**Kick-off: folding crop-spraying quadcopter, 10 litres**

A firm that rents out farm machinery wants a battery-powered spraying quadcopter for small and steep fields where a tractor can't go. Customers change every few days. They carry it in pick-ups, drop it, swap chemicals and rinse it in a hurry. We plan 400 a year.

**Targets**
- Carry and spray 10 L. Mass with battery, without liquid: 17 kg.
- A working flight of 9.6 minutes that empties the tank and lands with a fifth of the charge left. Hover with a full tank on 3.2 kW.
- Full-power lift of at least 1.8 times the take-off weight.
- Spray at least 1.4 L/min over a 3 m swath, from 2 m above the crop.
- Folded: within 950 x 750 x 650 mm. In flight: within a circle of 2.5 m.
- At least 90 mm of air under everything but the landing gear.
- Survive touchdown at 1 m/s with a full tank.
- One person unfolds it without tools or loose parts, and refills it and changes the battery within two minutes.
- The tank drains empty for rinsing.
- The firm's workshop replaces a blade, arm or skid within half an hour, with hand tools.

**It must take**
- The firm's battery: 14 cells, 51.8 V, 10 Ah, 4 kg. The hard case is 200 x 66 x 150 mm high, with a handle on top and a 6.6 mm locating pocket in each end.
- The firm's anti-drip nozzles: M10 x 1 inlet, 110-degree fan, 0.4 L/min at 3 bar.

**Surroundings:** pesticide and fertiliser mist, hose washing, dust, full sun, 0 to 40 °C.

Like others in this trade, we have machining, sheet-metal work and assembly in house. Outside suppliers do castings, forgings, plastics, rubber, composites, extrusions, printing, finishing and electronics.

The designer's answer:

## What ten litres asks of four rotors

I expect about 18.4 kg with the battery, so 28.4 kg at take-off. Each rotor then hovers at 28.4 × 9.81 / 4 = 70 N. I size the structure for 150 N at any rotor. For the landing, stopping from 1 m/s in 10 mm gives 5 g.

The nozzles settle the flow: four at 0.4 L/min empty the tank in 10 / 1.6 = 6.25 minutes.

## Fitting tank, battery and arms into a pick-up

| Choice | Taken | Alternative | Why it loses |
|---|---|---|---|
| Propeller | 784 mm | 950 mm | Stowed blades lengthen the folded package from 680 to about 787 mm; the limit is 750 |
| | | 650 mm | Hover power rises as 1/diameter: 3.6 × 784/650 = 4.3 kW |
| Middle of the aircraft | Tank | Battery, with the tank 104 mm behind | Balance moves 10 × 104 / 28.4 = 37 mm as the tank empties |
| Fold | Level, about upright pins | Downward | A rear pod would reach 378 + 46 = 424 mm below a hinge only 400 mm up |
| Arm lock | Threaded sleeve all round | Lever latch on one side | 57 N m across 48 mm puts 1.2 kN on one hook |
| Nozzles | One under each motor | Spray boom | One wider than 950 mm needs its own folding joints |

The rotors stand on a square with a 1,464 mm diagonal. Neighbouring discs clear each other by 1,035 − 784 = 251 mm. The rear arms fold forward first, and the front arms fold back outside them.

## Drives with nothing to spare at a full tank

Each propeller sits directly on an outrunner motor. A gearbox would add mass and another thing to wash grit into.

| Per rotor | Needed | Available |
|---|---|---|
| Hover, full tank | 70 N, about 2.5 N m at 3,050 rpm | 2.5 N m continuous |
| Peak | 140 N, about 5 N m at 4,300 rpm | 5 N m; 51.8 V × 100 rpm/V = 5,180 rpm unloaded |
| Current | 2.5 / 0.095 = 26 A, 52 A peak | 80 A controller |
| Structure | 140 N | sized for 150 N |

Thrust and torque are estimates. Shaft power in hover is 4 × 2.5 × 319 rad/s = 3.2 kW, so about 3.6 kW leaves the battery.

Two 6001 bearings carry the shaft. A 50 N wave washer pushes the lower one upward, the way the thrust acts, so thrust never unloads the upper bearing. A fan milled into the bell cap draws air past the controller and through the winding.

The blades pivot against light friction, so they swing when struck and lie along the arm when stowed. At peak speed each pulls an estimated 2,500 N. That bears on its moulded-in bush with 2,500 / (16 × 8) = 20 MPa.

## A fold joint for careless hands

The worst moment is at a rear hinge: 150 N × 378 mm = 57 N m. An M50 x 1.5 sleeve draws the two halves together. Six turns free it, and it slides back along the arm without coming off.

Hand torque of about 5 N m clamps with roughly 0.9 kN. That keeps the joint from tipping open up to 0.9 kN × 24 mm = 22 N m, while a full-tank hover gives 26 N m at the rear. Beyond that, the sleeve's thread and lip hold the joint as it starts to open. It must not open in every loaded hover: staying shut at 57 N m takes about 5 × 57 / 22 = 13 N m of hand torque, so the sleeve needs wings for that grip, or the joint a wider face; for either, the hose beneath must move clear. The strength of thread, lip and root screws at 57 N m, with notches and fatigue, isn't shown and must be worked out. Wear and loosening need an endurance test. A sleeve that unscrews lets the arm go in flight, so a sprung catch must keep it from turning back. Its place has still to be worked out: the rear canopy ends 14 mm from the sleeve, the hose runs close beneath and the propeller's tips pass above. The model that follows still lacks the changes asked for here and below; all must be in and tested before release.

The arms are 40 x 36 mm carbon tube. At the rear collar's end they see 150 × 308 / 2,161 mm³ = 21 MPa. Aluminium of the same section would add about 0.3 kg over four arms.

## Carrying the arms round a lift-out tank

Two 40 mm box rails pass either side of the tank. Short root tubes meet them at the corners, sandwiched between decks. At its pin, a rear arm's moment becomes 150 N × 478 mm / 41.75 mm = 1.7 kN in each deck. Spring pins start without play; bolts in clearance holes would slip. The pin bears on the root's wall with 1,717 / (5 × 1.5) = 229 MPa, under the 276 MPa at which 6061-T6 yields; the endurance test must also show that the holes stay tight.

The tank hangs by its shoulders on the rails. Keys and moulded wedges locate it, and two index plungers lock it. Two more plungers enter the battery's pockets. Both units lift straight up. The tank floor falls 7 degrees to a flush outlet.

Each skid is one bent 18 x 1.5 mm tube. The feet are centred 52 mm behind the middle of the rotors, so a front leg carries two thirds of its side's load: 279 / 2 × 207 / 310 = 93 N. At 88 mm from its socket, that gives 93 × 88 / 296 mm³ = 28 MPa standing, or about 138 MPa at 5 g.

## Materials and processes at 400 a year

| Pieces | Material | Process and what it asks |
|---|---|---|
| Canopies | ABS | Injection moulding; 2 mm wall, 2 degrees of draft |
| Tank; filler neck | HDPE | Rotomoulding, 3 mm wall; neck turned and spin-welded |
| Cap | PP | Injection moulding; thread cut afterwards |
| Blades, tee halves | PA6-GF30 | Injection moulding; blades over a bush |
| Hose clips | PA6 | Injection moulding |
| Rails, drop rods | aluminium 6063-T6 | Sawn tube, drilled in jigs |
| Skids, crossbar | aluminium 6063-T6 | Bent soft, then aged; radius three diameters |
| Roots, posts, keys, catches | aluminium 6061-T6 | Sawn, drilled in jigs |
| Decks | aluminium 7075-T6 | Laser-cut flat; pin holes drilled |
| Bulkheads, cradle, brackets | aluminium 5052-H32 | Laser-cut and bent |
| Hinge halves, sleeves, ferrules, pod covers, bell caps | aluminium 6061-T6 | Turned, some then milled |
| Motor mounts, hubs, leg sockets | aluminium 6061-T6 | Milled |
| Shafts; flux rings | stainless 303; mild steel | Turned; shaft seats ground |
| Nozzle adapters | brass C360 | Turned |
| Boots, hatches; feet | EPDM | Compression-moulded; cut from extrusion |
| Battery guides, cradle spacers | acetal | Sawn bar |

Motor cores, controllers, pump, nozzles, carbon tubes, radars, camera and flight electronics are bought.

## Leads and hoses across a moving joint

Power leads run inside the rails, roots and arms. They cross each fold one above another, so each bends at the pin's 16 mm offset. A loose coil in the tube supplies the slack.

Liquid goes from the outlet filter through pump, flow meter and tees to hoses under the arms. The pump can give 5 L/min against the 1.6 needed, so its speed is turned down to suit; a 4 bar bypass limits the pressure.

The regulator's feed plug has a different shape from the signal plug beside it, so neither fits the other's socket.

## Building and repairing it

Rails, bulkheads and cradle come first, then lower decks, roots and electronics. The upper decks close the bays, and the pins are driven. Landing gear and arms follow, then tank, battery, canopies and propellers. The start button is pushed into the tail from outside once the rear canopy is on, and comes out before it, since its body reaches under the upper deck. Its barbs are then out of reach, so they must slope on both sides and let go when the rim is prised up.

Motors are built on the bench. A plug in each pod lets an arm come off without cutting a lead. A blade is held by one shoulder screw, a skid by two bolts and the crossbar's tee clamp.

## Check against the brief

| Target | Verdict |
|---|---|
| 10 L | To be tested: about 10.3 L to the filler lip, by estimate |
| 17 kg | **Missed**: about 18.4 kg before cables, and stronger motors add more. Will the firm accept that? If not, the excess must come off before release |
| 9.6 min, a fifth left | To be tested: about 405 of 518 Wh used, 22% left |
| 3.2 kW | **Missed** with a full tank: about 3.6 kW. The propeller must grow to at least 784 × 3.6 / 3.2 = 882 mm, more if the aircraft gains weight, and stand higher, or its tips would skim the canopies' corners. Hover power and folded size must then be checked again |
| Lift 1.8 times weight | To be tested: 4 × 140 / 279 = 2.0 |
| 1.4 L/min | Met: 1.6 L/min at 3 bar |
| 3 m swath | To be tested in the downwash |
| Folded size | Met with the 784 mm propeller: about 825 x 680 x 580 mm; to be checked again with the larger one |
| 2.5 m circle | Met, with the larger propeller too: 1,464 + 882 = 2,346 mm |
| 90 mm ground clearance | Met: 107 mm, under the outlet filter |
| 1 m/s touchdown | To be tested: about 138 MPa, where 6063-T6 yields at about 170 MPa. The legs' bolt holes and a landing on one skid must be added to that sum first; if it then fails, the skid needs a thicker tube |
| Unfolding without tools or loose parts | **Missed**: the blades meet it, but the arms' joints need the wings or wider face named above to be tightened enough by hand, and the strap for the road, which must not be a loose part, is still to be added |
| Two-minute turnaround, half-hour repairs | To be tested |
| Draining, resistance to chemicals, dust and washing | To be tested, but ammonium fertiliser cracks brass, so the nozzle adapters must change to stainless 316 |
| Full sun | **Missed**: plain ABS turns brittle, so the canopies must change to ASA; the tank needs a UV-stabilised HDPE |
| Firm's battery and nozzles | Nozzles met: M10 x 1 adapters. The 200 x 66 mm battery fits the cradle's 204 x 67.5 mm, but the firm must still confirm its plug and the height of its pockets, drawn 96 mm up |
| 400 a year | Not shown yet: the processes suit it, but machine hours and mould costs for 1,600 motor mounts and 3,200 blades a year must be worked out |

Weak spots, and what each needs:
- A full tank uses the motors' whole continuous rating. One that burns out brings the aircraft down, so they need longer stators, for the larger propeller's 2.5 × 882 / 784 = 2.8 N m in hover and 5 × 882 / 784 = 5.6 N m at peak, plus a reserve to be set by a heat run at 40 °C.
- Only friction holds folded arms, so they need a strap on the road, fixed to the frame at one end and clipped clear of the propellers in flight. Drawn round both arms of a side, it would pull the rear one out towards the front one, across a gap of 56 mm; pulling inward, it would press the rear pod on the front canopy. Its run, and a rest for the rear arms, have still to be worked out.
- The battery plug is the only isolator. Hands reach between the propellers at every refill, so a start button sits in the tail. After every landing and battery change the flight controller keeps the motors dead until it is pressed, and for 10 seconds more, since the tail lies between the rear propellers: at 1 m/s that is time to walk 10 m. This must be proved with the propellers off before release.
- Motor branches have no fuses, because a blown one would bring the aircraft down. A bench test must show that the pack's own fuse clears a shorted lead before it burns.
- Pivot holes in hubs and straps need inspection to a 0.05 mm position.

design.py (build123d, millimetres) builds the pieces and their assembly, and ends with product, the parts list, where each made piece names the folder of its shop programs. Its other words: bodies: what moves as one, the first standing still; joins: how the copies of a body hold; joints: a tree, each at 0 in the pose drawn; stops: copies that meet at the end of a range; cables: drawn only; order: each copy with the way it comes from, and how far; show: about six seconds of the product at work; carries: the load of its use; yearly: how many are made in a year; spec: the ratings, loads, sizes and flows of such a product; drives: what moves each axis; tools: tool points with their payload; balances: it walks, flies, swims or balances; tolerances: datums, sizes and fits that matter, by piece. Part 1 of 4:

FILE: design.py
"""Folding crop-spraying quadcopter, 10 litres. The nose points to -y."""

import functools
import math

from build123d import *


# Layout
WHEELBASE = 1464
ARM_Z = 400
FRONT_SWEEP, REAR_SWEEP = 45, 32
FRONT_REACH, REAR_REACH = 355, 409  # end of the root tube to the rotor axis
ROTOR_LEAN = 2
HUB_ANGLES = (91, 133, 57, 120)
BLADE_LAGS = (8, 2, 2, 0, 0, 17, -1, 10)

# Centre frame
BEAM, BEAM_WALL, SHEET, LOWER_DECK = 40, 1.5, 2, 1.5
FRAME_LOW, FRAME_TOP = ARM_Z - BEAM / 2, ARM_Z + BEAM / 2
BELLY = FRAME_LOW - LOWER_DECK
RAIL_X, RAIL_FRONT, RAIL_REAR = 142, -141.5, 258
RAIL_IN, RAIL_OUT = RAIL_X - BEAM / 2, RAIL_X + BEAM / 2
RAIL_ROW = 13
CRUSH_D, CRUSH_WALL, CRUSH_HOLE, CRUSH_L = 7, 1, 7.3, BEAM - BEAM_WALL
BULKHEAD_SCREWS, CRADLE_SCREWS, CATCH_Y = (-60, 89, 172), (124, 152), 7
RAIL_WINDOWS, RAIL_WINDOW_D = (-100, 210), 24
BULKHEAD_T, BULKHEAD_FLANGE, BULKHEAD_SCREW = 3, 30, 23
FRONT_ROOT, REAR_ROOT = 176, 95  # inner ends
FRONT_ROOT_BOLTS, REAR_ROOT_BOLTS = (-102, -132, -162), (-55, -83)
FRAME_PIN, FRAME_PIN_L, RAIL_PINS, FRONT_ROOT_PINS, REAR_ROOT_PINS = 5, 45, ((13, -124), (-13, -118), (13, 245), (-13, 222)), (-117, -147), (-69,)
ROOT_SCREWS, ROOT_SCREW_Y = (-8, -33), 12
ANTENNA_U, ANTENNA_THREAD, COAX_U = -63, 6, -117
POST, POST_T = 12, 8
FRONT_DECK = [(164, -82, 3), (164, -98, 6), (212, -168, 8), (217, -188, 4), (177, -229, 6), (117, -264, 20), (66, -274.5, 20)]
REAR_DECK = [(169, 191, 3), (177, 256, 4), (138, 318, 6), (98, 340, 20), (60, 346.5, 20)]
GROMMETS = [(84, -140), (26, -96), (-30, -240)]
GROMMET_HOLE, SATELLITE_LEAD = 12, (5, -111)
HATCH, HATCH_Y, HATCH_WALL, HATCH_LIP = (148, 60, 16), (-180, 243), 1.5, 4
NOSE_SEAL, TAIL_SEAL = [(62, -250), (112, -244), (175.7, -203.6), (184.3, -212.2), (116, -255), (62, -262)], [(130.4, 299), (143.2, 307), (141, 311)]
RIVET_D, RIVET_HEAD, RIVET_SINK = 3.2, 6, 0.25

# Canopies: half outlines (x, y, corner radius), and roof rows (y, crown z, crest x, z, valley x, z, eaves z)
CANOPY_WALL, CANOPY_DRAFT, CANOPY_RIM, CANOPY_EDGE = 2, 2, 376, 4
FRONT_PLAN = [(169, -45, 6), (169, -96, 12), (217, -166, 14), (223, -190, 8), (181, -234, 8), (120, -270, 24), (68, -281, 24)]
FRONT_ROOF = [(-295, 450, 60, 446, 110, 435, 431), (-205, 476, 76, 471, 134, 450, 431), (-125, 488, 94, 484, 158, 458, 435), (-35, 494, 118, 489, 180, 460, 442)]
FRONT_EDGE = [(190, -58), (160, -58), (122, -80), (76, -88), (56, -95)]
PANEL_W, PANEL_TOP, PANEL_DEEP, NOSE_SCREW_X = 122, 439, 2, 50
TAIL_SCREW_X = 57  # the power board passes between their posts
BUTTON_D, BUTTON_L, BUTTON_LEAD = 16, 24, 2  # start button in the tail
REAR_PLAN = [(64, 351, 24), (101, 345, 24), (142, 323, 8), (183, 258, 8), (174, 184, 8)]
REAR_ROOF = [(175, 487, 118, 475, 152, 449, 430), (240, 479, 106, 469, 142, 450, 432), (300, 465, 90, 458, 128, 445, 431), (365, 440, 68, 437, 108, 431, 427)]

# Tank
TANK_WALL, TANK_Y = 3, -7
SUMP_Z, SUMP_D, FLOOR_SLOPE = 141, 40, 7  # the floor falls all round to a flush outlet
TANK_HALF_W, TANK_HALF_D, TANK_SHOULDER, TANK_TOP = 114, 69, 156, 518
GROOVE_X, GROOVE_DEEP = 38, 18
HANDLE_X, HANDLE_TOP, HANDLE_T = -22, 580, 30
NECK_X, NECK_Z, NECK_TILT, NECK_D, NECK_H, NECK_BORE, NECK_PITCH = 126, 522, 32, 90, 13, 76, 4  # Tr 90 x 4
NECK_SEAT, NECK_HOLE = -5, 80  # spin-weld seat
CAP_WALL, CAP_LOBES, GASKET_T, VENT_D = 3, 8, 2, 5
OUTLET_THREAD, BOSS_D, BOSS_SPIGOT, BOSS_T = 16, 34, 22, 5
SWITCH_Z, SWITCH_STEM, SWITCH_HOLE = 176, 12, 16
KEY_L, KEY_W, KEY_H, KEY_RAMP, KEY_RIVETS, KEY_PLAY = 50, 25, 5, 45, (-12, 12), 0.3
LAND_X, LAND_H, LAND_Z = 82, 3.5, (358, 382, 406, 414)  # wedges moulded on the tank, 0.5 from the bulkheads
CATCH, CATCH_RAMP = (7.5, 25, 66), 45
LATCH_Z, LATCH_THREAD, LATCH_NOSE, LATCH_PIN, LATCH_STROKE, LATCH_PLAY, LEDGE = 364, 10, 4.5, 6, 9, 0.3, 7  # index plungers M10 x 1 for tank and battery
PORT_GAP = 1.6  # gaskets squeezed by a fifth

# Battery and cradle
BATTERY, BATTERY_Y = (200, 66, 150), 104
CRADLE_HALF, CRADLE_FLOOR, CRADLE_Y, CRADLE_W, CRADLE_T = 105, 262, 111, 54, 3
LIP_X, LIP_W, LIP_H, LIP_Y = 66, 24, 28, BATTERY_Y - BATTERY[1] / 2 - 0.5  # forward stops of the pack
PAD_T = 3
BATTERY_Z = CRADLE_FLOOR + CRADLE_T + PAD_T
GUIDE, GUIDE_Y, GUIDE_Z, GUIDE_PITCH = (12, 16, 40), 146, 290, 26

# Fold joint, along the arm from the end of the root tube
PLUG, PLUG_L, PLUG_BORE, KNUCKLE_BORE, HINGE_BORE = 36.6, 40, 33, 25, 19
BARREL_FLOOR, BARREL_ROOM = 23.5, (42, 6, 22)  # diameter, from, to
LOCK_THREAD, LOCK_PITCH, LOCK_THREAD_END = 50, 1.5, 16  # M50 x 1.5
SEAL_GROOVE = (47, 3, 6)  # diameter, from, to: O-ring 47 x 2
KNUCKLE_D, PIN_U, PIN_Y, PIN_D, PIN_L = 48, 31, 16, 5, 24
EAR_R, TONGUE, KNUCKLE_PLAY, BUSH_D, BUSH_L = 6, 12, 0.1, 7, 5
PIN_PRESS, BUSH_PRESS = 0.015, 0.03
FOLD, REAR_FOLD = 130, 123
KNUCKLE_RELIEF, EAR_RELIEF = (round((math.sqrt(KNUCKLE_D ** 2 - w ** 2) / 2 - PIN_Y) * math.tan(math.radians(FOLD / 2)), 1) for w in (0, TONGUE))
HEAD_END, COLLAR_D, COLLAR_END, COLLAR_TAPER, TUBE_START, COLLAR_RIVETS = 48, 45, 101, 6, 60, (70, 91)
SLEEVE_D, SLEEVE_END, SLEEVE_TURNS, SLEEVE_BACK = 56, 51, 6, 54
FLUTES, FLUTE_D, FLUTE_DEEP, FLUTE_START = 12, 10, 1.5, 6
TUBE_D, TUBE_WALL = 40, 2

# Motor pod, about the rotor axis from the height of the arm's axis
POD_D, POD_TOP, POD_LOW, POD_DECK, POD_ROOM = 92, 11, -9, 4, 84
SOCKET_MOUTH, SOCKET_FLOOR, SOCKET_BACK, SOCKET_FLATS = -94, -54, -46, 44
CLAMP_BOLTS, CLOCK_SCREW, SLIT, SLIT_END = (-72, -82), -66, 2, -60
LOOM_SLOT, LOOM_SLOT_L, LOOM_Z, SOCKET_RECESS = (22, 13), 15, -2.5, (34, -50)  # passes the loom's plug
CORE_D, SIGNAL_D, LEAD_PITCH = 4.5, 3, 4  # 12 AWG silicone cores and the throttle pair
VENT_R, VENT_ARC, DECK_VENT, COVER_VENT = 34, 36, 12, 9  # cooling air
FAN_CHANNELS, FAN_W, FAN_H, FAN_EYE, COIL_ROOM = 12, 12, 2, (62, 34), 80
FERRULE = (35.8, 30, -87, -59)  # outside, bore, from, to
COVER_D, COVER_LOW, COVER_FLOOR, COVER_ROOM, COVER_PCD = 86, -17, -14, 82, 77
LAMP_X, LAMP_THREAD, LAMP_STUD = -30, 6, 6
FOOT_D, FOOT_T, FOOT_PCD = 54, 5, 46
STATOR_D, STATOR_BORE, STATOR_H, STATOR_Z, SLOTS, POLES = 80, 36, 20, 18.5, 36, 42
SHAFT_D, BEARING_D, BEARING_W, BEARING_LIP, BEARING_TOP = 12, 28, 8, 24, 38  # bearing 6001
BEARING_SEAT, JOURNAL, SHAFT_PRESS, SHAFT_BORE, PRELOAD_GAP = 28.02, 12.005, 12.04, 7, 1  # H7, k5 and the fit in the bell
PRELOAD_SEAT_D, PRELOAD_SEAT_Z = BEARING_D + 1, POD_TOP - PRELOAD_GAP  # the wave washer lifts the lower bearing, as the thrust does
BELL_D, BELL_BORE, BELL_LOW, BELL_SEAM, BELL_TOP = 88, 85, 12, 42, 46
PILOT_D, HUB_PCD, HUB_BASE, HUB_H, HUB_W, HUB_D = 16, 25, 5, 12.5, 24, 34
PIVOT, PIVOT_D, WASHER_T, EYE_D, EYE_T, STRAP_T, STRAP_W = 24, 6, 1, 38, 8, 3, 26
SHOULDER, PIVOT_SEAT, WAVE_GAP = 16, 6.02, 0.7  # ISO 7379 6 x 16 on a DIN 137 wave washer
PIVOT_POSITION = 0.05  # tolerance zone of the pivot holes in hub and strap
PIVOT_SINK = SHOULDER - WAVE_GAP - STRAP_T - EYE_T - 2 * WASHER_T
# The bush is moulded in. A blade's pull of 2500 N at 4300 rpm bears on it with 20 MPa and strains the eye to under 50, without the keys' help
EYE_BUSH, EYE_FLANGE, EYE_FLANGE_T, EYE_KEYS, EYE_KEY_D = 16, 32, 1.2, 4, 4
BLADE_Z = BELL_TOP + HUB_H + WASHER_T + EYE_T / 2
CAMBER = 0.4  # of the thickness
# Blade rows: station from the pivot, leading edge, trailing edge, rise, pitch angle, thickness
BLADE = [(9, 16, -16, 0, 0, 6), (22, 16, -16, 0, 3, 6), (40, 17, -21, 0, 13, 6), (60, 20, -35, -1, 18, 5.5), (84, 22, -40, -1, 18, 5.5), (120, 22, -38, 0, 15.5, 5),
         (170, 20, -33, 1, 12, 4.5), (225, 18, -27, 2, 9.5, 4), (280, 15, -21, 3, 7.5, 3.5), (330, 11, -15, 4, 6.5, 3), (356, 8, -12, 5, 6, 2.5), (368, -1, -10, 5, 6, 2)]

# Drop rod and nozzle, on the rotor axis
ROD_D, ROD_WALL, ROD_TOP, ROD_END = 15, 1, -52, -166
BOOT_TOP, BOOT_END, BOOT_BORE, BOOT_BOLT, SPIGOT_END = -27, -78, 14.5, -36, -45
ROD_MOUNT_RECESS = (29, 11, BOOT_TOP + 3, COVER_LOW)
ROD_SLOT = (7, -92, -120)
ROD_GROOVE = (14.2, -60, -56)  # for the boot's bead
ADAPTER_END, ADAPTER_PLUG, ADAPTER_BORE, ADAPTER_ROOM, BARB_L, NOZZLE_THREAD, NOZZLE_THREAD_L = -177, 12, 2.5, (5, -165), 10, 10, 8  # M10 x 1 inlet
VALVE_Z, NOZZLE_CAP_Z = -194, -218
HOSE_X, HOSE_DROP, HOSE_HOLDERS = (129, RAIL_X), 6, (-30, 140)  # a rear hose passes inboard of the tank plunger's knob and outboard of the battery plunger's
HOSE_Z, CLIP_U, CLIP_W, COUPLING_U, COUPLING_L = -33, (-212, -230, -230, -212), 7, -121, 34

# Landing gear
SKID_D, BAR_D, GEAR_WALL, SKID_BEND = 18, 16, 1.5, 54
SKID_Y, SKID_X, SKID_Z, SKID_HALF, LEG_HALF, KNEE_Z = 52, 230, 13, 292, 168, 323
SOCKET_W, SOCKET_T, SOCKET_D, SOCKET_AF, SOCKET_H, SOCKET_BOLT, LEG_BOLT_Z = 38, 6, 26, 24, 30, 13, 358
SOCKET_BORE = SKID_D + 0.3
FOOT_L, FOOT_Y = 42, 155
BAR_Y, BAR_Z, TEE_L, TEE_HALF, TEE_WALL, TEE_BOLT, TEE_PAD = -205, 180, 42, 20, 3, 22, 13
CLAMP_X, CLAMP_T, CLAMP_H, CLAMP_BOLT = (58, -32), 8, 13, 12
PLATE_X, PLATE_FRONT, PLATE_REAR, RADAR_X, RADAR_Z = (-44, 84), -244, -184, -8, 178
HEIGHT_RADAR = (32, -213)

# Under the nose and in the bays
PUMP_Y, PUMP_D, PUMP_LOW, PUMP_PLATE_Y, PUMP_SCREWS = -155, 56, 258, -124, (40, 256, 324)
CAMERA_Y, CAMERA_Z, CAMERA_LAMP_X, CAMERA_DIP, CAMERA_SCREW_X = -210, 316, 35, 12, 20
BRACKET_FLANGE, BRACKET_SCREW = 18, (32, 11)
METER, METER_SCREW, SPLITTER = (-20, -194), 10, (60, -194)
TEE_PORT, TEE_STUD, HANGER_L = 21, 10, 45
TEE_Z = BELLY - HANGER_L - TEE_STUD
BOARD, BOARD_Y, BOARD_Z, BOARD_HOLES = (100, 100, 2), 248, 390, [(x, y) for x in (-44, 44) for y in (-20, 44)]
DRIVE_PLUGS, SMALL_PLUG = ((1, -38), (1, -2), (-1, -2), (-1, -38)), (14, 26)
MAIN_CONNECTOR, MAIN_FLANGE, MAIN_SCREW_X = (36, 16, 30), (60, 26, 2.5), 24.5
MAIN_Z = BOARD_Z + BOARD[2] + MAIN_CONNECTOR[1] / 2
LEAD_X, LEAD_HOLE, DRIVE_PIN, DRIVE_HOLE = 8.5, 10.2, (31, 5), 4.7
FEED_PINS, FEED_HOLE = [(SMALL_PLUG[0] + x, SMALL_PLUG[1]) for x in (2.5, -2.5)], 1.8

# Fasteners: pitch, clearance hole, nut across flats and height, key and head of the cap screw
METRIC = {2: (0.4, 2.4, 4, 2.8, 1.5, 3.8), 3: (0.5, 3.4, 5.5, 4, 2.5, 5.5), 4: (0.7, 4.5, 7, 5, 3, 7), 5: (0.8, 5.5, 8, 5, 4, 8.5)}
X, Y, Z = Vector(1, 0, 0), Vector(0, 1, 0), Vector(0, 0, 1)
CUT, KEEP = Mode.SUBTRACT, Mode.INTERSECT
SIDES = (1, -1)


def tan(angle):
    return math.tan(math.radians(angle))


def polar(r, angle):
    return r * math.cos(math.radians(angle)), r * math.sin(math.radians(angle))


def bolt_circle(d, count=4, start=45):
    return [polar(d / 2, start + k * 360 / count) for k in range(count)]


def both(half, about=0):
    """A whole outline from its +x half."""
    return [(about + p[0], *p[1:]) for p in half] + [(about - p[0], *p[1:]) for p in half[::-1]]


def oblong(u0, u1, v0, v1, r=0):
    return [(u0, v0, r), (u1, v0, r), (u1, v1, r), (u0, v1, r)]


def inset(corners, by, concentric=True):
    """An outline moved inward."""
    points = [Vector(*p[:2]) for p in corners]
    hand = math.copysign(1, sum(a.cross(b).Z for a, b in zip(points, points[1:] + points[:1])))
    moved = []
    for k, (p, corner) in enumerate(zip(points, corners)):
        a, b = (p - points[k - 1]).normalized(), (points[(k + 1) % len(points)] - p).normalized()
        q = p + Z.cross(a + b) * (hand * by / (1 + a.dot(b)))
        r = corner[2] if len(corner) > 2 else 0
        moved.append((q.X, q.Y, r - math.copysign(1, hand * a.cross(b).Z) * by if r and concentric else r))
    return moved


def outline(corners, plane=Plane.XY):
    """A sketch through corners (u, v) or (u, v, radius)."""
    with BuildSketch(plane) as sketch:
        Polygon(*[p[:2] for p in corners], align=None)
        for u, v, *r in corners:
            if any(r):
                fillet(sketch.vertices().sort_by_distance((u, v, 0))[0], r[0])
    return sketch.sketch


def prism(corners, start, end, plane=Plane.XY, mode=Mode.ADD):
    return extrude(outline(corners, plane.offset(start)), end - start, dir=plane.z_dir, mode=mode)


def tapered(corners, start, end, draft, plane=Plane.XY, mode=Mode.ADD):
    smaller = inset(corners, abs(end - start) * tan(draft), False)
    return loft([outline(corners, plane.offset(start)), outline(smaller, plane.offset(end))], ruled=True, mode=mode)


def turned(profile, plane=Plane.XY, mode=Mode.ADD):
    """A profile of (radius, height) revolved about the plane's normal."""
    return revolve(outline(profile, Plane(plane.origin, plane.x_dir, -plane.y_dir)), Axis(plane.origin, plane.z_dir), mode=mode)


def rod(d, start, end, mode=Mode.ADD):
    run = Vector(end) - Vector(start)
    with Locations(Plane(start, z_dir=run)):
        return Cylinder(d / 2, run.length, align=(Align.CENTER, Align.CENTER, Align.MIN), mode=mode)


def hole(at, along, d, depth):
    return {"at": tuple(at), "along": tuple(along), "d": d, "depth": depth}


def clearance(at, along, size, depth):
    return hole(at, along, METRIC[size][1], depth)


def reamed(at, along, d, depth):
    return {**hole(at, along, round(d - 0.2, 1), depth), "ream": d}


def tapped(at, along, size, length, pitch=None):
    pitch = pitch or METRIC[size][0]
    return {**hole(at, along, size - pitch, length + 3 * pitch + 0.3 * size), "tap": size, "tap_depth": length, "pitch": pitch}


def riveted(at, along, depth):
    return {**hole(at, along, RIVET_D + 0.1, depth), "countersink": RIVET_HEAD + 2 * RIVET_SINK}


def drill(holes):
    """Cuts a table of holes; threads stand at their major diameter."""
    for h in holes:
        at, along, r = Vector(h["at"]), Vector(h["along"]), h.get("ream", h["d"]) / 2
        turned([(0, -1), (r, -1), (r, h["depth"] - 0.6 * r), (0, h["depth"])], Plane(at, z_dir=along), CUT)
        if "tap" in h:
            rod(h["tap"], at - along, at + along * h["tap_depth"], CUT)
        if "countersink" in h:
            turned([(0, 0), (h["countersink"] / 2, 0), (0, h["countersink"] / 2)], Plane(at, z_dir=along), CUT)


def spot(place, *point):
    return (place * Pos(*point)).position


def way(place, direction):
    return spot(place, *direction) - place.position


def facing(point, normal):
    return Plane(point, z_dir=normal).location


# Frames of the four arms: front +x, rear +x, rear -x, front -x
HEADINGS = (-FRONT_SWEEP, REAR_SWEEP, 180 - REAR_SWEEP, 180 + FRONT_SWEEP)
REACHES = (FRONT_REACH, REAR_REACH, REAR_REACH, FRONT_REACH)
ARMS = [Pos(*at, ARM_Z) * Rot(0, 0, heading) for at, heading in zip(bolt_circle(WHEELBASE, 4, -45), HEADINGS)]
ROOTS = [arm * Pos(-reach, 0, 0) for arm, reach in zip(ARMS, REACHES)]
HINGES = [root * Rot(180 * (k % 2), 0, 0) * Plane.YZ.location for k, root in enumerate(ROOTS)]  # z along the arm, x toward the pin
PODS = [arm * Rot(0, -ROTOR_LEAN, 0) for arm in ARMS]
HUBS = [pod * Rot(0, 0, angle - heading) for pod, angle, heading in zip(PODS, HUB_ANGLES, HEADINGS)]
PIVOTS = [hub * Rot(0, 0, end) * Pos(PIVOT, 0, BLADE_Z) for hub in HUBS for end in (0, 180)]
EYES = [pivot * Rot(0, 0, lag) for pivot, lag in zip(PIVOTS, BLADE_LAGS)]
NOZZLES = [pod * Rot(0, 0, outward - heading) for pod, outward, heading in zip(PODS, (0, 0, 180, 180), HEADINGS)]
NECK = Plane(Pos(NECK_X, TANK_Y, NECK_Z) * Rot(0, NECK_TILT, 0))


# ---------------------------------------------------------------- canopies

def roof(rows, wall):
    """All that lies under a roof: an arched crown, a slope to each side and the flat wings."""
    with BuildPart() as under:
        for y, crown, crest_x, crest_z, valley_x, valley_z, eaves in rows:
            half = [(crest_x, crest_z), (valley_x, valley_z), (240, eaves), (240, CANOPY_RIM - 20)]
            corners = [p[:2] for p in inset([(0, crown), *both(half)], wall)]
            with BuildSketch(Plane.XZ.offset(-y)) as section:
                with BuildLine():
                    Polyline(*corners[1:])
                    ThreePointArc(corners[-1], corners[0], corners[1])
                make_face()
                for k, r in ((1, 30 - wall), (-1, 30 - wall), (2, 20 + wall), (-2, 20 + wall)):
                    fillet(section.vertices().sort_by_distance((*corners[k], 0))[0], r)
        loft()
    return under.part


@functools.cache
def canopy_body(front, wall=0):
    """A canopy as a solid; with a wall, the room inside it."""
    plan = inset(both(FRONT_PLAN if front else REAR_PLAN), wall)
    if front and wall:
        plan = [(x, y + PANEL_DEEP * (abs(x) < PANEL_W * 0.6), r) for x, y, r in plan]
    below = 5 + wall
    with BuildPart() as body:
        tapered(inset(plan, -below * tan(CANOPY_DRAFT), False), CANOPY_RIM - below, TANK_TOP, CANOPY_DRAFT)
        add(roof(FRONT_ROOF if front else REAR_ROOF, wall), mode=KEEP)
        top = [e for f in body.faces() if f.normal_at().Z > 0.3 for e in f.edges()]
        eaves = [e for f in body.faces() if abs(f.normal_at().Z) < 0.3 for e in f.edges() if e in top]
        fillet(eaves, CANOPY_EDGE - wall)
    return body.part


@functools.cache
def canopy_openings(front):
    """Notches for the root tubes and the rails, and the front canopy's open back."""
    notch = both([(BEAM + 5, -BEAM), (BEAM / 2 + 1.5, 4 - BEAM / 2), (BEAM / 2 + 0.5, BEAM / 2 + 1, 1)])
    with BuildPart() as openings:
        for root, u in [(ROOTS[0], -86), (ROOTS[3], -86)] if front else [(ROOTS[1], -14), (ROOTS[2], -14)]:
            prism(notch, u - 10, u + 10, Plane(root * Plane.YZ.location))
        if front:
            tapered(both([(190, 0), *FRONT_EDGE]), TANK_TOP, CANOPY_RIM - 20, -0.5)
            prism([(-84, CANOPY_RIM - 20), (-82, FRAME_TOP + 3, 3), (-20, FRAME_TOP + 3), (-20, CANOPY_RIM - 20)], -185, 185, Plane.YZ)
        else:
            prism(both([(RAIL_OUT + 2, CANOPY_RIM - 20), (RAIL_OUT + 0.5, FRAME_TOP + 3, 1)]), -190, -180, Plane.XZ)
    return openings.part


def nose_panel(reach=3):
    """The sunk panel in the nose."""
    nose = Plane(Pos(0, FRONT_PLAN[-1][1], CANOPY_RIM) * Rot(90 - CANOPY_DRAFT, 0, 0))
    with BuildPart() as panel:
        tapered(oblong(-PANEL_W / 2, PANEL_W / 2, -14, PANEL_TOP - CANOPY_RIM, 6), -PANEL_DEEP, reach, -5, nose)
    return panel.part


def canopy_fixings(front):
    """Where the screws meet the inside of a canopy; x points out through the wall."""
    plan = inset(both(FRONT_PLAN if front else REAR_PLAN), CANOPY_WALL + (ARM_Z - CANOPY_RIM) * tan(CANOPY_DRAFT))
    a, b = (Vector(*p[:2]) for p in (plan[2:0:-1] if front else plan[4:2:-1]))
    side, turn = a + (b - a) * (0.35 if front else 0.6), math.degrees(math.atan2((a - b).X, (b - a).Y))
    end_x, end_y, end_turn = (NOSE_SCREW_X, plan[6][1] + PANEL_DEEP, -90) if front else (TAIL_SCREW_X, plan[0][1], 90)
    return [Pos(s * end_x, end_y, ARM_Z) * Rot(0, 0, end_turn) for s in SIDES] + [Pos(s * side.X, side.Y, ARM_Z) * Rot(0, 0, 90 + s * (turn - 90)) for s in SIDES]


WALL_NORMAL = Vector(1, 0, tan(CANOPY_DRAFT)).normalized()
# The start button, midway between the tail's posts; z points out through the wall
BUTTON = Pos(-TAIL_SCREW_X, 0, 0) * canopy_fixings(False)[0] * facing(WALL_NORMAL * CANOPY_WALL, WALL_NORMAL)


def canopy_holes(front):
    holes = [clearance(spot(at, *WALL_NORMAL * CANOPY_WALL), -way(at, WALL_NORMAL), 3, 5) for at in canopy_fixings(front)]
    return holes if front else holes + [hole(BUTTON.position, -way(BUTTON, Z), BUTTON_D, 10)]


def canopy(front):
    with BuildPart() as shell:
        add(canopy_body(front))
        add(canopy_body(front, CANOPY_WALL), mode=CUT)
        split(bisect_by=Plane.XY.offset(CANOPY_RIM))
        for opening in canopy_openings(front).solids():
            add(opening, mode=CUT)
        if front:
            add(nose_panel(), mode=CUT)
        drill(canopy_holes(front))
    return shell.part


def make_front_canopy():
    return canopy(True)


def make_rear_canopy():
    return canopy(False)


# ---------------------------------------------------------------- tank

@functools.cache
def tank_body(wall=0):
    """The tank as a solid; with a wall, the room inside it."""
    middle = Plane((0, TANK_Y, 0))
    front = Plane((0, TANK_Y, 0), X, -Y)
    w, d = TANK_HALF_W, TANK_HALF_D
    with BuildPart() as well:
        flute = [(GROOVE_X - 24, d, 12), (GROOVE_X - 14, d - GROOVE_DEEP, 6), (GROOVE_X + 14, d - GROOVE_DEEP, 6), (GROOVE_X + 24, d, 12), (w, d, 16)]
        prism(inset(both([(x, -y, r) for x, y, r in flute] + flute[::-1]), wall), SUMP_Z - 5, FRAME_TOP + 20, middle)
        floor = SUMP_Z + wall
        turned([(0, floor), (SUMP_D / 2, floor), (SUMP_D / 2 + 2 * w, floor + 2 * w * tan(FLOOR_SLOPE)), (2 * w, TANK_TOP), (0, TANK_TOP)], middle, KEEP)
        sides = [e for f in well.faces() if abs(f.normal_at().Z) < 0.1 for e in f.edges()]
        fillet([e for e in well.faces().filter_by(GeomType.CONE).edges() if e in sides], 8 - wall)
    with BuildPart() as head:
        prism(inset(both([(TANK_SHOULDER, FRAME_TOP), (TANK_SHOULDER - 3, 472), (88, TANK_TOP)]), wall), -2 * d, 2 * d, front)
        prism(inset(both([(d + 2, 400), (d + 2, 484), (d - 36, TANK_TOP + 12)], TANK_Y), wall), -200, 200, Plane.YZ, KEEP)
        prism(inset(both([(70, -d - 25), (170, -d + 32), (170, d + 20)]), wall), 400, 540, middle, KEEP)
        fillet(head.edges(), 10 - wall)
    with BuildPart() as handle:
        prism(inset(both([(121, 468), (85, HANDLE_TOP, 30)], HANDLE_X), wall), wall - HANDLE_T / 2, HANDLE_T / 2 - wall, front)
        prism(inset(both([(81, 454), (60, HANDLE_TOP - 28, 10)], HANDLE_X), -wall), -HANDLE_T, HANDLE_T, front, CUT)
        fillet([e for f in handle.faces().filter_by(Axis.Y) for e in f.edges() if e.center().Z > 488], 9 - wall)
    with BuildPart() as neck:
        profile = inset([(-wall, -52), (59, -52), (51, NECK_SEAT, 5), (-wall, NECK_SEAT)], wall)
        turned([(max(round(r, 3), 0), h, c) for r, h, c in profile], NECK)
    with BuildPart() as body:
        lumps = [well.part, head.part, handle.part, neck.part]
        add(lumps)
        fillet(new_edges(*lumps, combined=body.part), 3 + wall)
        ledge, ramp = LATCH_Z - LATCH_PIN / 2 - LATCH_PLAY, KEY_H * tan(KEY_RAMP)
        for s in SIDES:
            groove = [(w + 2, ledge - 20, 0), (w - 0.2, ledge, 2), (w - LEDGE, ledge, 1), (w - LEDGE, LATCH_Z + 5, 3), (w + 10, LATCH_Z + 30, 0)]  # for the latch pin
            prism([(s * x, z, 2 if r < 0 else r) for x, z, r in inset(groove, -wall)], -2 * d, 2 * d, front, CUT)
            notch = oblong(s * (RAIL_OUT - KEY_W - 2 * ramp), s * (RAIL_OUT + 2 * ramp), CATCH_Y - KEY_L / 2 - ramp, CATCH_Y + KEY_L / 2 + ramp)
            tapered(inset(notch, -KEY_PLAY - wall / math.cos(math.radians(KEY_RAMP))), FRAME_TOP - KEY_H, FRAME_TOP + KEY_H + 0.5 + wall, KEY_RAMP, mode=CUT)
            for face in SIDES:
                foot, crown = (front.offset(face * (d + rise - wall)) for rise in (-0.5, LAND_H))
                loft([outline(oblong(s * LAND_X - 13, s * LAND_X + 13, *LAND_Z[::3]), foot), outline(oblong(s * LAND_X - 6, s * LAND_X + 6, *LAND_Z[1:3]), crown)], ruled=True)
    return body.part


SWITCH_AT = Vector(GROOVE_X, TANK_Y - TANK_HALF_D + GROOVE_DEEP, SWITCH_Z)
OUTLET = Vector(0, TANK_Y, SUMP_Z - BOSS_T)
TANK_HOLES = [hole((0, TANK_Y, SUMP_Z), Z, BOSS_SPIGOT + 0.2, 12), hole(SWITCH_AT, Y, SWITCH_HOLE, 10)]


def make_tank():
    with BuildPart() as tank:
        add(tank_body())
        add(tank_body(TANK_WALL), mode=CUT)
        rod(NECK_HOLE, NECK.offset(NECK_SEAT - TANK_WALL - 1).origin, NECK.origin, CUT)
        drill(TANK_HOLES)
    return tank.part


NECK_FLANGE = NECK_D / 2 + 1.5
NECK_UPPER = [((NECK_D - NECK_PITCH) / 2, NECK_H), (NECK_D / 2, NECK_H - 1.5), (NECK_D / 2, NECK_SEAT + 2), (NECK_FLANGE, NECK_SEAT + 2), (NECK_FLANGE, NECK_SEAT)]
NECK_SPIGOT = [(NECK_HOLE / 2 - 0.6, NECK_SEAT - TANK_WALL), (NECK_HOLE / 2 - 0.1, NECK_SEAT - TANK_WALL + 0.5), (NECK_HOLE / 2 - 0.1, NECK_SEAT)]
NECK_RELIEF = (NECK_D - NECK_PITCH - 1, NECK_SEAT + 2, 0)
CAP_CEILING = NECK_H + GASKET_T - 0.3
CAP_CORE, CAP_RELIEF = NECK_D - NECK_PITCH, (NECK_D + 0.6, NECK_H - 2.7, NECK_H + 0.3)


def make_filler_neck():
    with BuildPart() as neck:
        turned([(NECK_BORE / 2, NECK_H), *NECK_UPPER, *NECK_SPIGOT[::-1], (NECK_BORE / 2, NECK_SEAT - TANK_WALL)])
        add(ring(NECK_D + 2, *NECK_RELIEF), mode=CUT)
    return neck.part


def cap_room():
    """As moulded, before the thread is cut."""
    with BuildPart() as room:
        turned([(0, -1), (NECK_D / 2 + 1.5, -1), (CAP_CORE / 2, 2), (CAP_CORE / 2 - 0.2, CAP_CEILING), (0, CAP_CEILING)])
        turned([(0, CAP_CEILING), (VENT_D / 2 + 0.1, CAP_CEILING), (VENT_D / 2, CAP_CEILING + CAP_WALL + 1.5), (0, CAP_CEILING + CAP_WALL + 1.5)])  # vent
    return room.part


def cap_outside():
    top, r = CAP_CEILING + CAP_WALL, NECK_D / 2 + CAP_WALL
    with BuildPart() as cap:
        turned([(0, 0), (r + 1, 0), (r + 0.5, top, 2), (0, top)])
        for at in bolt_circle(2 * (r + 60), CAP_LOBES, 0):  # finger flutes
            turned([(0, 3), (60.3, 3), (61.2, top + 1), (0, top + 1)], Plane((*at, 0), (*at, 0), Z), CUT)
        half = [(42, 3, 2), (12, 5, 10), (-12, 22, 3), (-17, 17, 3), (-10, 6, 3), (-38, 3, 2)]
        tapered(half + [(x, -y, c) for x, y, c in half[::-1]], top, top + 1.5, 20)
        for s in SIDES:  # sunk flats beside the rib
            tapered(both([(22, s * 29, 30), (55, s * 42), (55, s * 60)]), top - 1, top + 1, -20, mode=CUT)
    return cap.part


def make_tank_cap():
    with BuildPart() as cap:
        add(cap_outside())
        add(cap_room(), mode=CUT)
        rod(NECK_D, Z * 0, Z * NECK_H, CUT)
        rod(CAP_RELIEF[0], Z * CAP_RELIEF[1], Z * CAP_RELIEF[2], CUT)
    return cap.part


# ---------------------------------------------------------------- blades

def chord_height(row, y):
    """Height of the chord line at y."""
    return row[3] + y * tan(row[4])


def aerofoil(row, hand):
    x, lead, trail, _, pitch, thick = row
    points = []
    for k in range(20):
        c, s = polar(1, 270 + 18 * k)
        y = (lead + trail) / 2 + (lead - trail) / 2 * c
        camber = CAMBER * thick * s * s * min(pitch / 7, 1)
        points.append((hand * y, chord_height(row, y) + camber + thick / 2 * s * (1 + 0.3 * c) / 1.04))
    with BuildSketch(Plane.YZ.offset(x)) as section:
        with BuildLine():
            add(Edge.make_spline([Vector(p) for p in points], periodic=True, parameters=list(range(21))))
        make_face()
    return section.sketch


@functools.cache
def blade(hand):
    """hand 1 turns anticlockwise seen from above."""
    r, h = EYE_D / 2, EYE_T / 2
    with BuildPart() as part:
        loft([aerofoil(row, hand) for row in BLADE])
        turned([(0, -h), (r - 0.2, -h), (r, 0), (r - 0.2, h), (0, h)], Plane((0, 0, 0), -X, Z))
        add(make_blade_bush(), mode=CUT)
        rod(EYE_BUSH - 1, Z * -h, Z * h, CUT)
        split(bisect_by=Plane.YZ.offset(0.15 - r))  # flat for the gate
    return part.part


EYE_BORE, EYE_LEAD_IN = PIVOT_D + 0.1, 0.4
EYE_KEY_HOLES = [hole((*at, EYE_FLANGE_T / 2), -Z, EYE_KEY_D, EYE_FLANGE_T + 2) for at in bolt_circle((EYE_BUSH + EYE_FLANGE) / 2, EYE_KEYS)]


def make_blade_bush():
    bore, r, h, flange = EYE_BORE / 2, EYE_BUSH / 2, EYE_T / 2, EYE_FLANGE_T / 2
    with BuildPart() as part:
        turned([(bore, -h), (r, -h), (r, -flange), (EYE_FLANGE / 2, -flange), (EYE_FLANGE / 2, flange), (r, flange, 0.4), (r, h), (bore + EYE_LEAD_IN, h), (bore, h - EYE_LEAD_IN)])
        drill(EYE_KEY_HOLES)
    return part.part


def make_blade_ccw():
    return blade(1)


def make_blade_cw():
    return blade(-1)


# ---------------------------------------------------------------- centre frame

LEGS = [(s * RAIL_X, SKID_Y + e * LEG_HALF, s, e) for e in (-1, 1) for s in SIDES]
LEG_SOCKETS = [Pos(x, y, BELLY) * Rot(0, 0, 90 * (s * e < 0)) * Rot(180, 0, 0) for x, y, s, e in LEGS]
SOCKET_BOLTS = [spot(at, k * SOCKET_BOLT, k * SOCKET_BOLT, 0) for at in LEG_SOCKETS for k in SIDES]
POSTS = canopy_fixings(True) + canopy_fixings(False)
MITRE = (90 - FRONT_SWEEP) / 2


def box_tube(plan, wall, across):
    prism(plan, -BEAM / 2, BEAM / 2)
    prism(inset(oblong(-BEAM / 2, BEAM / 2, -BEAM / 2, BEAM / 2), wall), -400, 400, across, CUT)


def sleeved(x, y):
    """An upright M4 bolt through a box tube: its crush sleeve drops in from above."""
    return [hole((x, y, BEAM / 2), -Z, CRUSH_HOLE, 6), clearance((x, y, -BEAM / 2), Z, 4, 5)]


def pinned(x, y):
    """A frame pin's hole; decks and tubes are drilled on one jig."""
    return hole((x, y, BEAM / 2), -Z, FRAME_PIN, BEAM + 3)


def rail_screws():
    return [(y, z) for y in (*BULKHEAD_SCREWS, *CRADLE_SCREWS, CATCH_Y) for z in (RAIL_ROW, -RAIL_ROW)]


def rail_holes(side):
    return ([clearance((side * BEAM / 2, y, z), -side * X, 3, 4) for y, z in rail_screws()]
            + [hole((-side * BEAM / 2, y, z), side * X, CRUSH_HOLE, 5) for y, z in rail_screws()] + [pinned(side * x, y) for x, y in RAIL_PINS]
            + [h for p in SOCKET_BOLTS if p.X * side > 0 for h in sleeved(p.X - side * RAIL_X, p.Y)]
            + [hole((side * KEY_X, CATCH_Y + y, BEAM / 2), -Z, RIVET_D + 0.1, 4) for y in KEY_RIVETS]
            + [hole((-side * BEAM / 2, y, 0), side * X, RAIL_WINDOW_D, 10) for y in RAIL_WINDOWS])


def rail(side):
    h = BEAM / 2
    with BuildPart() as part:
        box_tube([(x, RAIL_FRONT + side * x * tan(MITRE)) for x in (-h, h)] + [(x, RAIL_REAR + side * x * tan(REAR_SWEEP)) for x in (h, -h)], BEAM_WALL, Plane.XZ)
        drill(rail_holes(side))
    return part.part


def make_left_rail():
    return rail(1)


def make_right_rail():
    return rail(-1)


def make_crush_sleeve():
    return ring(CRUSH_D, CRUSH_D - 2 * CRUSH_WALL, -CRUSH_L, 0)


def root_holes(side):
    """side 0 is a rear root."""
    h = BEAM / 2
    holes = [clearance((u, y * ROOT_SCREW_Y, z * h), -z * Z, 3, 4) for u in ROOT_SCREWS for y in SIDES for z in SIDES]
    holes += [bore for u in (FRONT_ROOT_BOLTS if side else REAR_ROOT_BOLTS) for bore in sleeved(u, 0)]
    holes += [pinned(u, 0) for u in (FRONT_ROOT_PINS if side else REAR_ROOT_PINS)]
    if side:
        holes += [tapped((ANTENNA_U, 0, -h), Z, ANTENNA_THREAD, 3, 0.5), hole((COAX_U, -side * h, 0), side * Y, GROMMET_HOLE, 7)]
    return holes


ROOT_SLOT = oblong(ANTENNA_U - 4, ANTENNA_U + 4, -6, 6, 2)


def root_tube(side):
    h, length = BEAM / 2, FRONT_ROOT if side else REAR_ROOT
    with BuildPart() as part:
        box_tube([(0, -h), (0, h)] + [(side * y * tan(MITRE) - length, y) for y in (h, -h)], BEAM_WALL, Plane.YZ)
        drill(root_holes(side))
        if side:
            prism(ROOT_SLOT, 0, BEAM, mode=CUT)
    return part.part


def make_left_front_root():
    return root_tube(1)


def make_right_front_root():
    return root_tube(-1)


def make_rear_root():
    return root_tube(0)


PUMP_BRACKET = Plane((0, PUMP_PLATE_Y, BELLY), -Z, Y).location
CAMERA_BRACKET = Plane((0, CAMERA_Y + SHEET, BELLY), -Z, -Y).location
BRACKET_BOLTS = [spot(at, 0, s * BRACKET_SCREW[0], BRACKET_SCREW[1]) for at in (PUMP_BRACKET, CAMERA_BRACKET) for s in SIDES]


FRAME_PINS = {"rail": [Vector(s * (RAIL_X + x), y) for s in SIDES for x, y in RAIL_PINS],
              "root": [spot(root, u, 0, 0) for root in ROOTS for u in (FRONT_ROOT_PINS if root.position.Y < 0 else REAR_ROOT_PINS)]}


def deck_pin_holes(front):
    return [hole((p.X, p.Y, 0), Z, FRAME_PIN, 5) for pins in FRAME_PINS.values() for p in pins if (p.Y < 0) == front]


def hatch_plan(y=0, grow=0):
    length, width, r = HATCH
    return inset(oblong(-length / 2, length / 2, y - width / 2, y + width / 2, r), -grow)


def deck(front, t, holes=(), windows=()):
    roots = (ROOTS[0], ROOTS[3]) if front else ROOTS[1:3]
    m4 = [spot(r, u, 0, 0) for r in roots for u in (FRONT_ROOT_BOLTS if front else REAR_ROOT_BOLTS)] + [p for p in SOCKET_BOLTS if (p.Y < 0) == front]
    m3 = [spot(at, -POST / 2, 0, 0) for at in canopy_fixings(front)] + [spot(r, ROOT_SCREWS[1], s * ROOT_SCREW_Y, 0) for r in roots for s in SIDES if not front]
    with BuildPart() as part:
        with BuildSketch():
            add(outline(both(FRONT_DECK if front else REAR_DECK)))
            for x, y, d in [(p.X, p.Y, METRIC[size][1]) for size, points in ((4, m4), (3, m3)) for p in points] + list(holes):
                with Locations((x, y)):
                    Circle(d / 2, mode=CUT)
            for window in windows:
                add(outline(window), mode=CUT)
        extrude(amount=t, dir=Z)
        drill(deck_pin_holes(front))
    return part.part


def make_front_lower_deck():
    fixings = [(p.X, p.Y) for p in BRACKET_BOLTS] + [(METER[0] + s * METER_SCREW, METER[1]) for s in SIDES] + [(p.X, p.Y) for p in MODULE_SCREWS]
    return deck(True, LOWER_DECK, [(*p, METRIC[3][1]) for p in fixings] + [(*SPLITTER, METRIC[4][1]), (*METER, 6)] + [(*p, GROMMET_HOLE) for p in GROMMETS])


def make_front_upper_deck():
    return deck(True, SHEET, [(*SATELLITE_LEAD, 10)], [hatch_plan(HATCH_Y[0])])


def make_rear_lower_deck():
    return deck(False, LOWER_DECK, [(x, BOARD_Y + y, METRIC[3][1]) for x, y in BOARD_HOLES])


def make_rear_upper_deck():
    return deck(False, SHEET, windows=[hatch_plan(HATCH_Y[1])])  # over the drive plugs


HATCH_SKIRT = -SHEET - 2


def make_hatch():  # a rubber lid whose bead snaps under the deck
    with BuildPart() as part:
        prism(hatch_plan(grow=HATCH_LIP), 0, HATCH_WALL)
        prism(hatch_plan(grow=0.2), -SHEET, 0)
        loft([outline(hatch_plan(grow=grow), Plane.XY.offset(z)) for grow, z in ((0.7, -SHEET), (-0.4, HATCH_SKIRT))], ruled=True)
        prism(hatch_plan(grow=-HATCH_WALL), HATCH_SKIRT, 0, mode=CUT)
    return part.part


def bay_seal(half, lead=()):  # closes a bay between the decks, from root to root; drawn as squeezed by a quarter
    with BuildPart() as part:
        prism(both(half), FRAME_LOW, FRAME_TOP + 0.3)
        if lead:
            rod(BUTTON_LEAD, *lead, CUT)
    return part.part


def folded_sheet(x0, x1, y0, y1, t, low=0, high=0):
    """A sheet lying on z = 0 with flanges turned up at x0 and x1 to the heights low and high."""
    outer = [(x0, low), (x0, 0, 2 * t)] if low else [(x0, 0)]
    outer += [(x1, 0, 2 * t), (x1, high), (x1 - t, high), (x1 - t, t, t)] if high else [(x1, 0), (x1, t)]
    outer += [(x0 + t, t, t), (x0 + t, low)] if low else [(x0, t)]
    prism(outer, -y1, -y0, Plane.XZ)


BULKHEAD_HOLES = [tapped((s * RAIL_IN, row * RAIL_ROW, BULKHEAD_SCREW), -s * X, 3, 4) for s in SIDES for row in SIDES]


def bulkhead(windows=(), screws=()):
    with BuildPart() as part:
        folded_sheet(-RAIL_IN, RAIL_IN, 0.2 - BEAM / 2, BEAM / 2 - 0.2, BULKHEAD_T, BULKHEAD_FLANGE, BULKHEAD_FLANGE)
        for window in windows:
            prism(window, 0, BULKHEAD_T, mode=CUT)
        drill(BULKHEAD_HOLES + [clearance((*at, 0), Z, 3, BULKHEAD_T + 2) for at in screws])
    return part.part


def make_bulkhead():
    return bulkhead()


def make_middle_bulkhead():
    return bulkhead([oblong(s * 5, s * 66, -11, 11, 6) for s in SIDES])


def make_rear_bulkhead():
    w, h, z = MAIN_CONNECTOR[0] / 2 + 0.5, MAIN_CONNECTOR[1] / 2 + 0.5, MAIN_Z - ARM_Z
    return bulkhead([oblong(-w, w, z - h, z + h, 1.5)], [(s * MAIN_SCREW_X, z) for s in SIDES])


POST_HOLES = [tapped((-POST / 2, 0, s * BEAM / 2), -s * Z, 3, 8) for s in SIDES] + [tapped((0, 0, 0), -WALL_NORMAL, 3, POST + 1)]


def make_canopy_post():
    h = BEAM / 2
    with BuildPart() as part:
        prism([(-POST, h), (-POST, -h), (h * tan(CANOPY_DRAFT), -h), (-h * tan(CANOPY_DRAFT), h)], -POST_T / 2, POST_T / 2, Plane.XZ)
        drill(POST_HOLES)
    return part.part


CATCH_HOLES = [tapped((0, 0, s * RAIL_ROW), -X, 3, CATCH[0] + 1) for s in SIDES] + [tapped((0, 0, LATCH_Z - ARM_Z), -X, LATCH_THREAD, CATCH[0] + 2, 1)]


def make_tank_catch():
    t, w, h = CATCH
    with BuildPart() as part:
        prism([(0, BEAM / 2), (-t, BEAM / 2 - t * tan(CATCH_RAMP)), (-t, BEAM / 2 - h), (0, BEAM / 2 - h)], -w / 2, w / 2, Plane.XZ)
        drill(CATCH_HOLES)
    return part.part


KEY_X = (BEAM - KEY_W) / 2
KEY_HOLES = [riveted((0, y, KEY_H), -Z, KEY_H + 2) for y in KEY_RIVETS]


def make_tank_key():
    """Stands on the rail, in a notch of the tank's shoulder."""
    with BuildPart() as part:
        prism(both([(KEY_L / 2, 0), (KEY_L / 2 - KEY_H * tan(KEY_RAMP), KEY_H)]), -KEY_W / 2, KEY_W / 2, Plane.YZ)
        drill(KEY_HOLES)
    return part.part


SPACER_T = RAIL_IN - CRADLE_HALF
SPACER_Y = sum(CRADLE_SCREWS) / 2
SPACER_HOLES = [clearance((0, y - SPACER_Y, s * RAIL_ROW), -X, 3, SPACER_T + 2) for y in CRADLE_SCREWS for s in SIDES] + [hole((0, 0, 0), -X, 24, SPACER_T + 9)]


def make_cradle_spacer():
    with BuildPart() as part:
        Box(SPACER_T, BEAM, BEAM, align=(Align.MAX, Align.CENTER, Align.CENTER))
        drill(SPACER_HOLES)
    return part.part


CRADLE_HOLES = [tapped((s * CRADLE_HALF, y - CRADLE_Y, ARM_Z + row * RAIL_ROW - CRADLE_FLOOR), -s * X, 3, CRADLE_T + 1) for s in SIDES for y in CRADLE_SCREWS for row in SIDES]

CRADLE_HOLES += [tapped((s * CRADLE_HALF, BATTERY_Y - CRADLE_Y, LATCH_Z - CRADLE_FLOOR), -s * X, LATCH_THREAD, CRADLE_T + 2, 1) for s in SIDES]


def make_battery_cradle():
    w, top, ear_y, ear_z = CRADLE_W / 2, FRAME_TOP - 1 - CRADLE_FLOOR, GUIDE_Y - CRADLE_Y, GUIDE_Z - CRADLE_FLOOR
    side = [(-w, -1), (w, -1), (w, 9), (ear_y + 7, 9, 3), (ear_y + 7, ear_z + 19, 3), (w, ear_z + 19, 2), (w, 96, 8), (50, 114, 4), (50, top, 3), (2, top, 3), (-w, 108, 8)]
    with BuildPart() as part:
        folded_sheet(-CRADLE_HALF, CRADLE_HALF, -60, 60, CRADLE_T, top + 1, top + 1)
        with BuildSketch(Plane.YZ):
            add(outline(side))
            for z0, z1 in ((15, 40), (48, 92)):
                add(outline(oblong(5 - w, 6, z0, z1, 4)), mode=CUT)
            with Locations(*[(ear_y, ear_z + s * GUIDE_PITCH / 2) for s in SIDES]):
                Circle(METRIC[3][1] / 2, mode=CUT)
        extrude(amount=CRADLE_HALF + 1, both=True, mode=KEEP)
        t, lip = CRADLE_T, LIP_Y - CRADLE_Y
        for s in SIDES:
            prism([(-w, 0), (lip - t, 0, 2 * t), (lip - t, LIP_H), (lip, LIP_H), (lip, t, t), (-w, t)], s * LIP_X - LIP_W / 2, s * LIP_X + LIP_W / 2, Plane.YZ)
            prism(oblong(s * 5, s * 84, 12 - w, w - 12, 8), 0, t, mode=CUT)
        drill(CRADLE_HOLES)
    return part.part


GUIDE_HOLES = [tapped((0, 0, s * GUIDE_PITCH / 2), -X, 3, GUIDE[0] + 1) for s in SIDES]


def make_battery_guide():
    with BuildPart() as part:
        Box(*GUIDE, align=(Align.MAX, Align.CENTER, Align.CENTER))
        drill(GUIDE_HOLES)
    return part.part


def hanger(width, drop, windows, screws):
    """An angle under the deck; x points down."""
    with BuildPart() as part:
        folded_sheet(0, drop, -width / 2, width / 2, SHEET, BRACKET_FLANGE)
        fillet(part.edges().filter_by(Axis.Z).group_by(Axis.X)[-1], 7)
        for window in windows:
            prism(window, 0, SHEET, mode=CUT)
        drill([clearance((BELLY - z, y, 0), Z, 3, 4) for y, z in screws])
        drill([clearance((0, s * BRACKET_SCREW[0], BRACKET_SCREW[1]), X, 3, 4) for s in SIDES])
    return part.part


PUMP_FIXINGS = [(s * PUMP_SCREWS[0], z) for s in SIDES for z in PUMP_SCREWS[1:]]


def make_pump_bracket():
    return hanger(98, BELLY - PUMP_LOW + 12, [oblong(22, 58, -26, 26, 6), oblong(68, 116, -20, 20, 6)], PUMP_FIXINGS)


def make_camera_bracket():
    return hanger(92, BELLY - CAMERA_Z + 6, [oblong(16, 40, y - 7, y + 7, 5) for y in (-33, -11, 11, 33)], [(s * CAMERA_SCREW_X, CAMERA_Z + 4) for s in SIDES])


def make_power_board():
    with BuildPart() as part:
        with BuildSketch():
            Rectangle(*BOARD[:2])
            with Locations(*BOARD_HOLES):
                Circle(1.6, mode=CUT)
            with Locations(*[(s * LEAD_X, DRIVE_PLUGS[0][1]) for s in SIDES]):
                Circle(LEAD_HOLE / 2, mode=CUT)
            with Locations(*[(s * DRIVE_PIN[0], y + pole * DRIVE_PIN[1]) for s, y in DRIVE_PLUGS for pole in SIDES]):
                Circle(DRIVE_HOLE / 2, mode=CUT)
            with Locations(*FEED_PINS):
                Circle(FEED_HOLE / 2, mode=CUT)
        extrude(amount=BOARD[2])
    return part.part


# ---------------------------------------------------------------- fold joint

def barrel_profile():
    r, (groove, g0, g1) = LOCK_THREAD / 2, SEAL_GROOVE
    return [(KNUCKLE_D / 2, PIN_U + EAR_R), (KNUCKLE_D / 2, LOCK_THREAD_END), (r, LOCK_THREAD_END - 1), (r, g1), (groove / 2, g1), (groove / 2, g0), (r, g0), (r, -PLUG_L)]


EAR_FLAT = PIN_U - PIN_D
BARREL_BORE = [(PLUG_BORE / 2 + 0.4, -PLUG_L), (PLUG_BORE / 2, 0.7 - PLUG_L), (PLUG_BORE / 2, BARREL_FLOOR)]
INNER_HALF_HOLES = [tapped((x * ROOT_SCREW_Y, y * PLUG / 2, u), -y * Y, 3, 11) for u in ROOT_SCREWS for x in SIDES for y in SIDES] + [reamed((PIN_Y, PIN_L / 2, PIN_U), -Y, PIN_D - PIN_PRESS, PIN_L + 3)]


def make_inner_hinge_half():
    r, slot = KNUCKLE_D, TONGUE / 2 + KNUCKLE_PLAY
    with BuildPart() as part:
        turned(barrel_profile() + BARREL_BORE + [(KNUCKLE_BORE / 2, BARREL_FLOOR), (KNUCKLE_BORE / 2, PIN_U + EAR_R)])
        rod(BARREL_ROOM[0], Z * BARREL_ROOM[1], Z * BARREL_ROOM[2], CUT)
        with BuildSketch():
            Circle(r)
            RectangleRounded(PLUG, PLUG, 3, mode=CUT)
        extrude(amount=-PLUG_L, mode=CUT)
        chamfer(part.faces().sort_by(Axis.Z)[0].outer_wire().edges(), 0.8)
        with BuildSketch(Plane.XZ):  # joint face and the round of the ears
            with Locations((PIN_Y, PIN_U)):
                Rectangle(2 * r, r, align=(Align.CENTER, Align.MIN))
                Circle(EAR_R - 0.01, mode=CUT)
        extrude(amount=r, both=True, mode=CUT)
        prism(oblong(0, r, -slot, slot), PIN_U - KNUCKLE_RELIEF, r, mode=CUT)
        for s in SIDES:
            prism(oblong(PIN_Y - EAR_R - 1, r, s * PIN_L / 2, s * r, 3), EAR_FLAT, PIN_U, mode=CUT)
            prism(oblong(0, r, s * PIN_L / 2, s * r), PIN_U, r, mode=CUT)
        drill(INNER_HALF_HOLES)
    return part.part


def collar_profile():
    """The collar tapers down to the tube, and lifts the loose sleeve onto itself."""
    r = COLLAR_D / 2
    return [(GLUE_SEAT + 0.3, COLLAR_END), (r, COLLAR_END - COLLAR_TAPER), (r, TUBE_START - 3), (r - 2, TUBE_START - 3), (r - 2, SLEEVE_END + 1), (r, SLEEVE_END + 1),
            (r, HEAD_END), (KNUCKLE_D / 2, HEAD_END), (KNUCKLE_D / 2, PIN_U - EAR_R)]


GLUE_SEAT = TUBE_D / 2 + 0.05
COLLAR_BORE = [(GLUE_SEAT, COLLAR_END), (GLUE_SEAT, TUBE_START), (TUBE_D / 2 - 3, TUBE_START), (TUBE_D / 2 - 3, HEAD_END)]
OUTER_HALF_HOLES = [riveted((s * COLLAR_D / 2, 0, u), -s * X, 5) for u in COLLAR_RIVETS for s in SIDES] + [reamed((PIN_Y, TONGUE / 2, PIN_U), -Y, BUSH_D, TONGUE + 4)]


def make_outer_hinge_half():
    r = KNUCKLE_D
    with BuildPart() as part:
        turned(collar_profile() + [(HINGE_BORE / 2, PIN_U - EAR_R), (HINGE_BORE / 2, HEAD_END)] + COLLAR_BORE[::-1])
        with BuildSketch(Plane.XZ):  # joint face and the round of the tongue
            with Locations((PIN_Y, PIN_U)):
                Rectangle(2 * r, r, align=(Align.CENTER, Align.MAX))
                Circle(EAR_R - 0.01, mode=CUT)
        extrude(amount=r, both=True, mode=CUT)
        for s in SIDES:
            prism(oblong(PIN_Y - EAR_R - 3, r, s * TONGUE / 2, s * r, 3), 0, PIN_U + EAR_RELIEF, mode=CUT)
        drill(OUTER_HALF_HOLES)
    return part.part


SLEEVE_OUTSIDE = [(SLEEVE_D / 2 - 2.5, SLEEVE_END), (SLEEVE_D / 2, SLEEVE_END - 6), (SLEEVE_D / 2, 4), (SLEEVE_D / 2 + 1, 3), (SLEEVE_D / 2 + 1, 1)]
SLEEVE_INSIDE = [(LOCK_THREAD / 2 + 2.2, 1), (LOCK_THREAD / 2 + 0.1, 3.2), (LOCK_THREAD / 2 + 0.1, 7), (LOCK_THREAD / 2, 7.2), (LOCK_THREAD / 2, 18), (LOCK_THREAD / 2 + 0.2, 18), (LOCK_THREAD / 2 + 0.2, 22),
                 (KNUCKLE_D / 2 + 0.2, 24), (KNUCKLE_D / 2 + 0.2, HEAD_END), (COLLAR_D / 2 + 0.7, HEAD_END), (COLLAR_D / 2 + 0.2, HEAD_END + 0.9), (COLLAR_D / 2 + 0.2, SLEEVE_END)]  # each step has a lead-in
FLUTE_CIRCLE = SLEEVE_D + FLUTE_D - 2 * FLUTE_DEEP


def make_lock_sleeve():
    with BuildPart() as part:
        turned(SLEEVE_OUTSIDE + SLEEVE_INSIDE)
        with BuildSketch(Plane.XY.offset(FLUTE_START)):
            with Locations(*bolt_circle(FLUTE_CIRCLE, FLUTES)):
                Circle(FLUTE_D / 2)
        extrude(amount=SLEEVE_END, mode=CUT)
    return part.part


# ---------------------------------------------------------------- motor pod

ALONG_ARM = Rot(0, ROTOR_LEAN, 0)  # the arm's frame, seen from the pod
SOCKET_PLANE = Plane(ALONG_ARM * Plane.YZ.location)
SOCKET_SLOPE_Z = 18.5
MOUNT_CROSS_HOLES = [clearance(spot(ALONG_ARM, u, SOCKET_FLATS / 2, 0), -Y, 3, SOCKET_FLATS + 2) for u in CLAMP_BOLTS]
MOUNT_CROSS_HOLES += [clearance(spot(ALONG_ARM, CLOCK_SCREW, 0, -COLLAR_D / 2), way(ALONG_ARM, Z), 3, 5)]
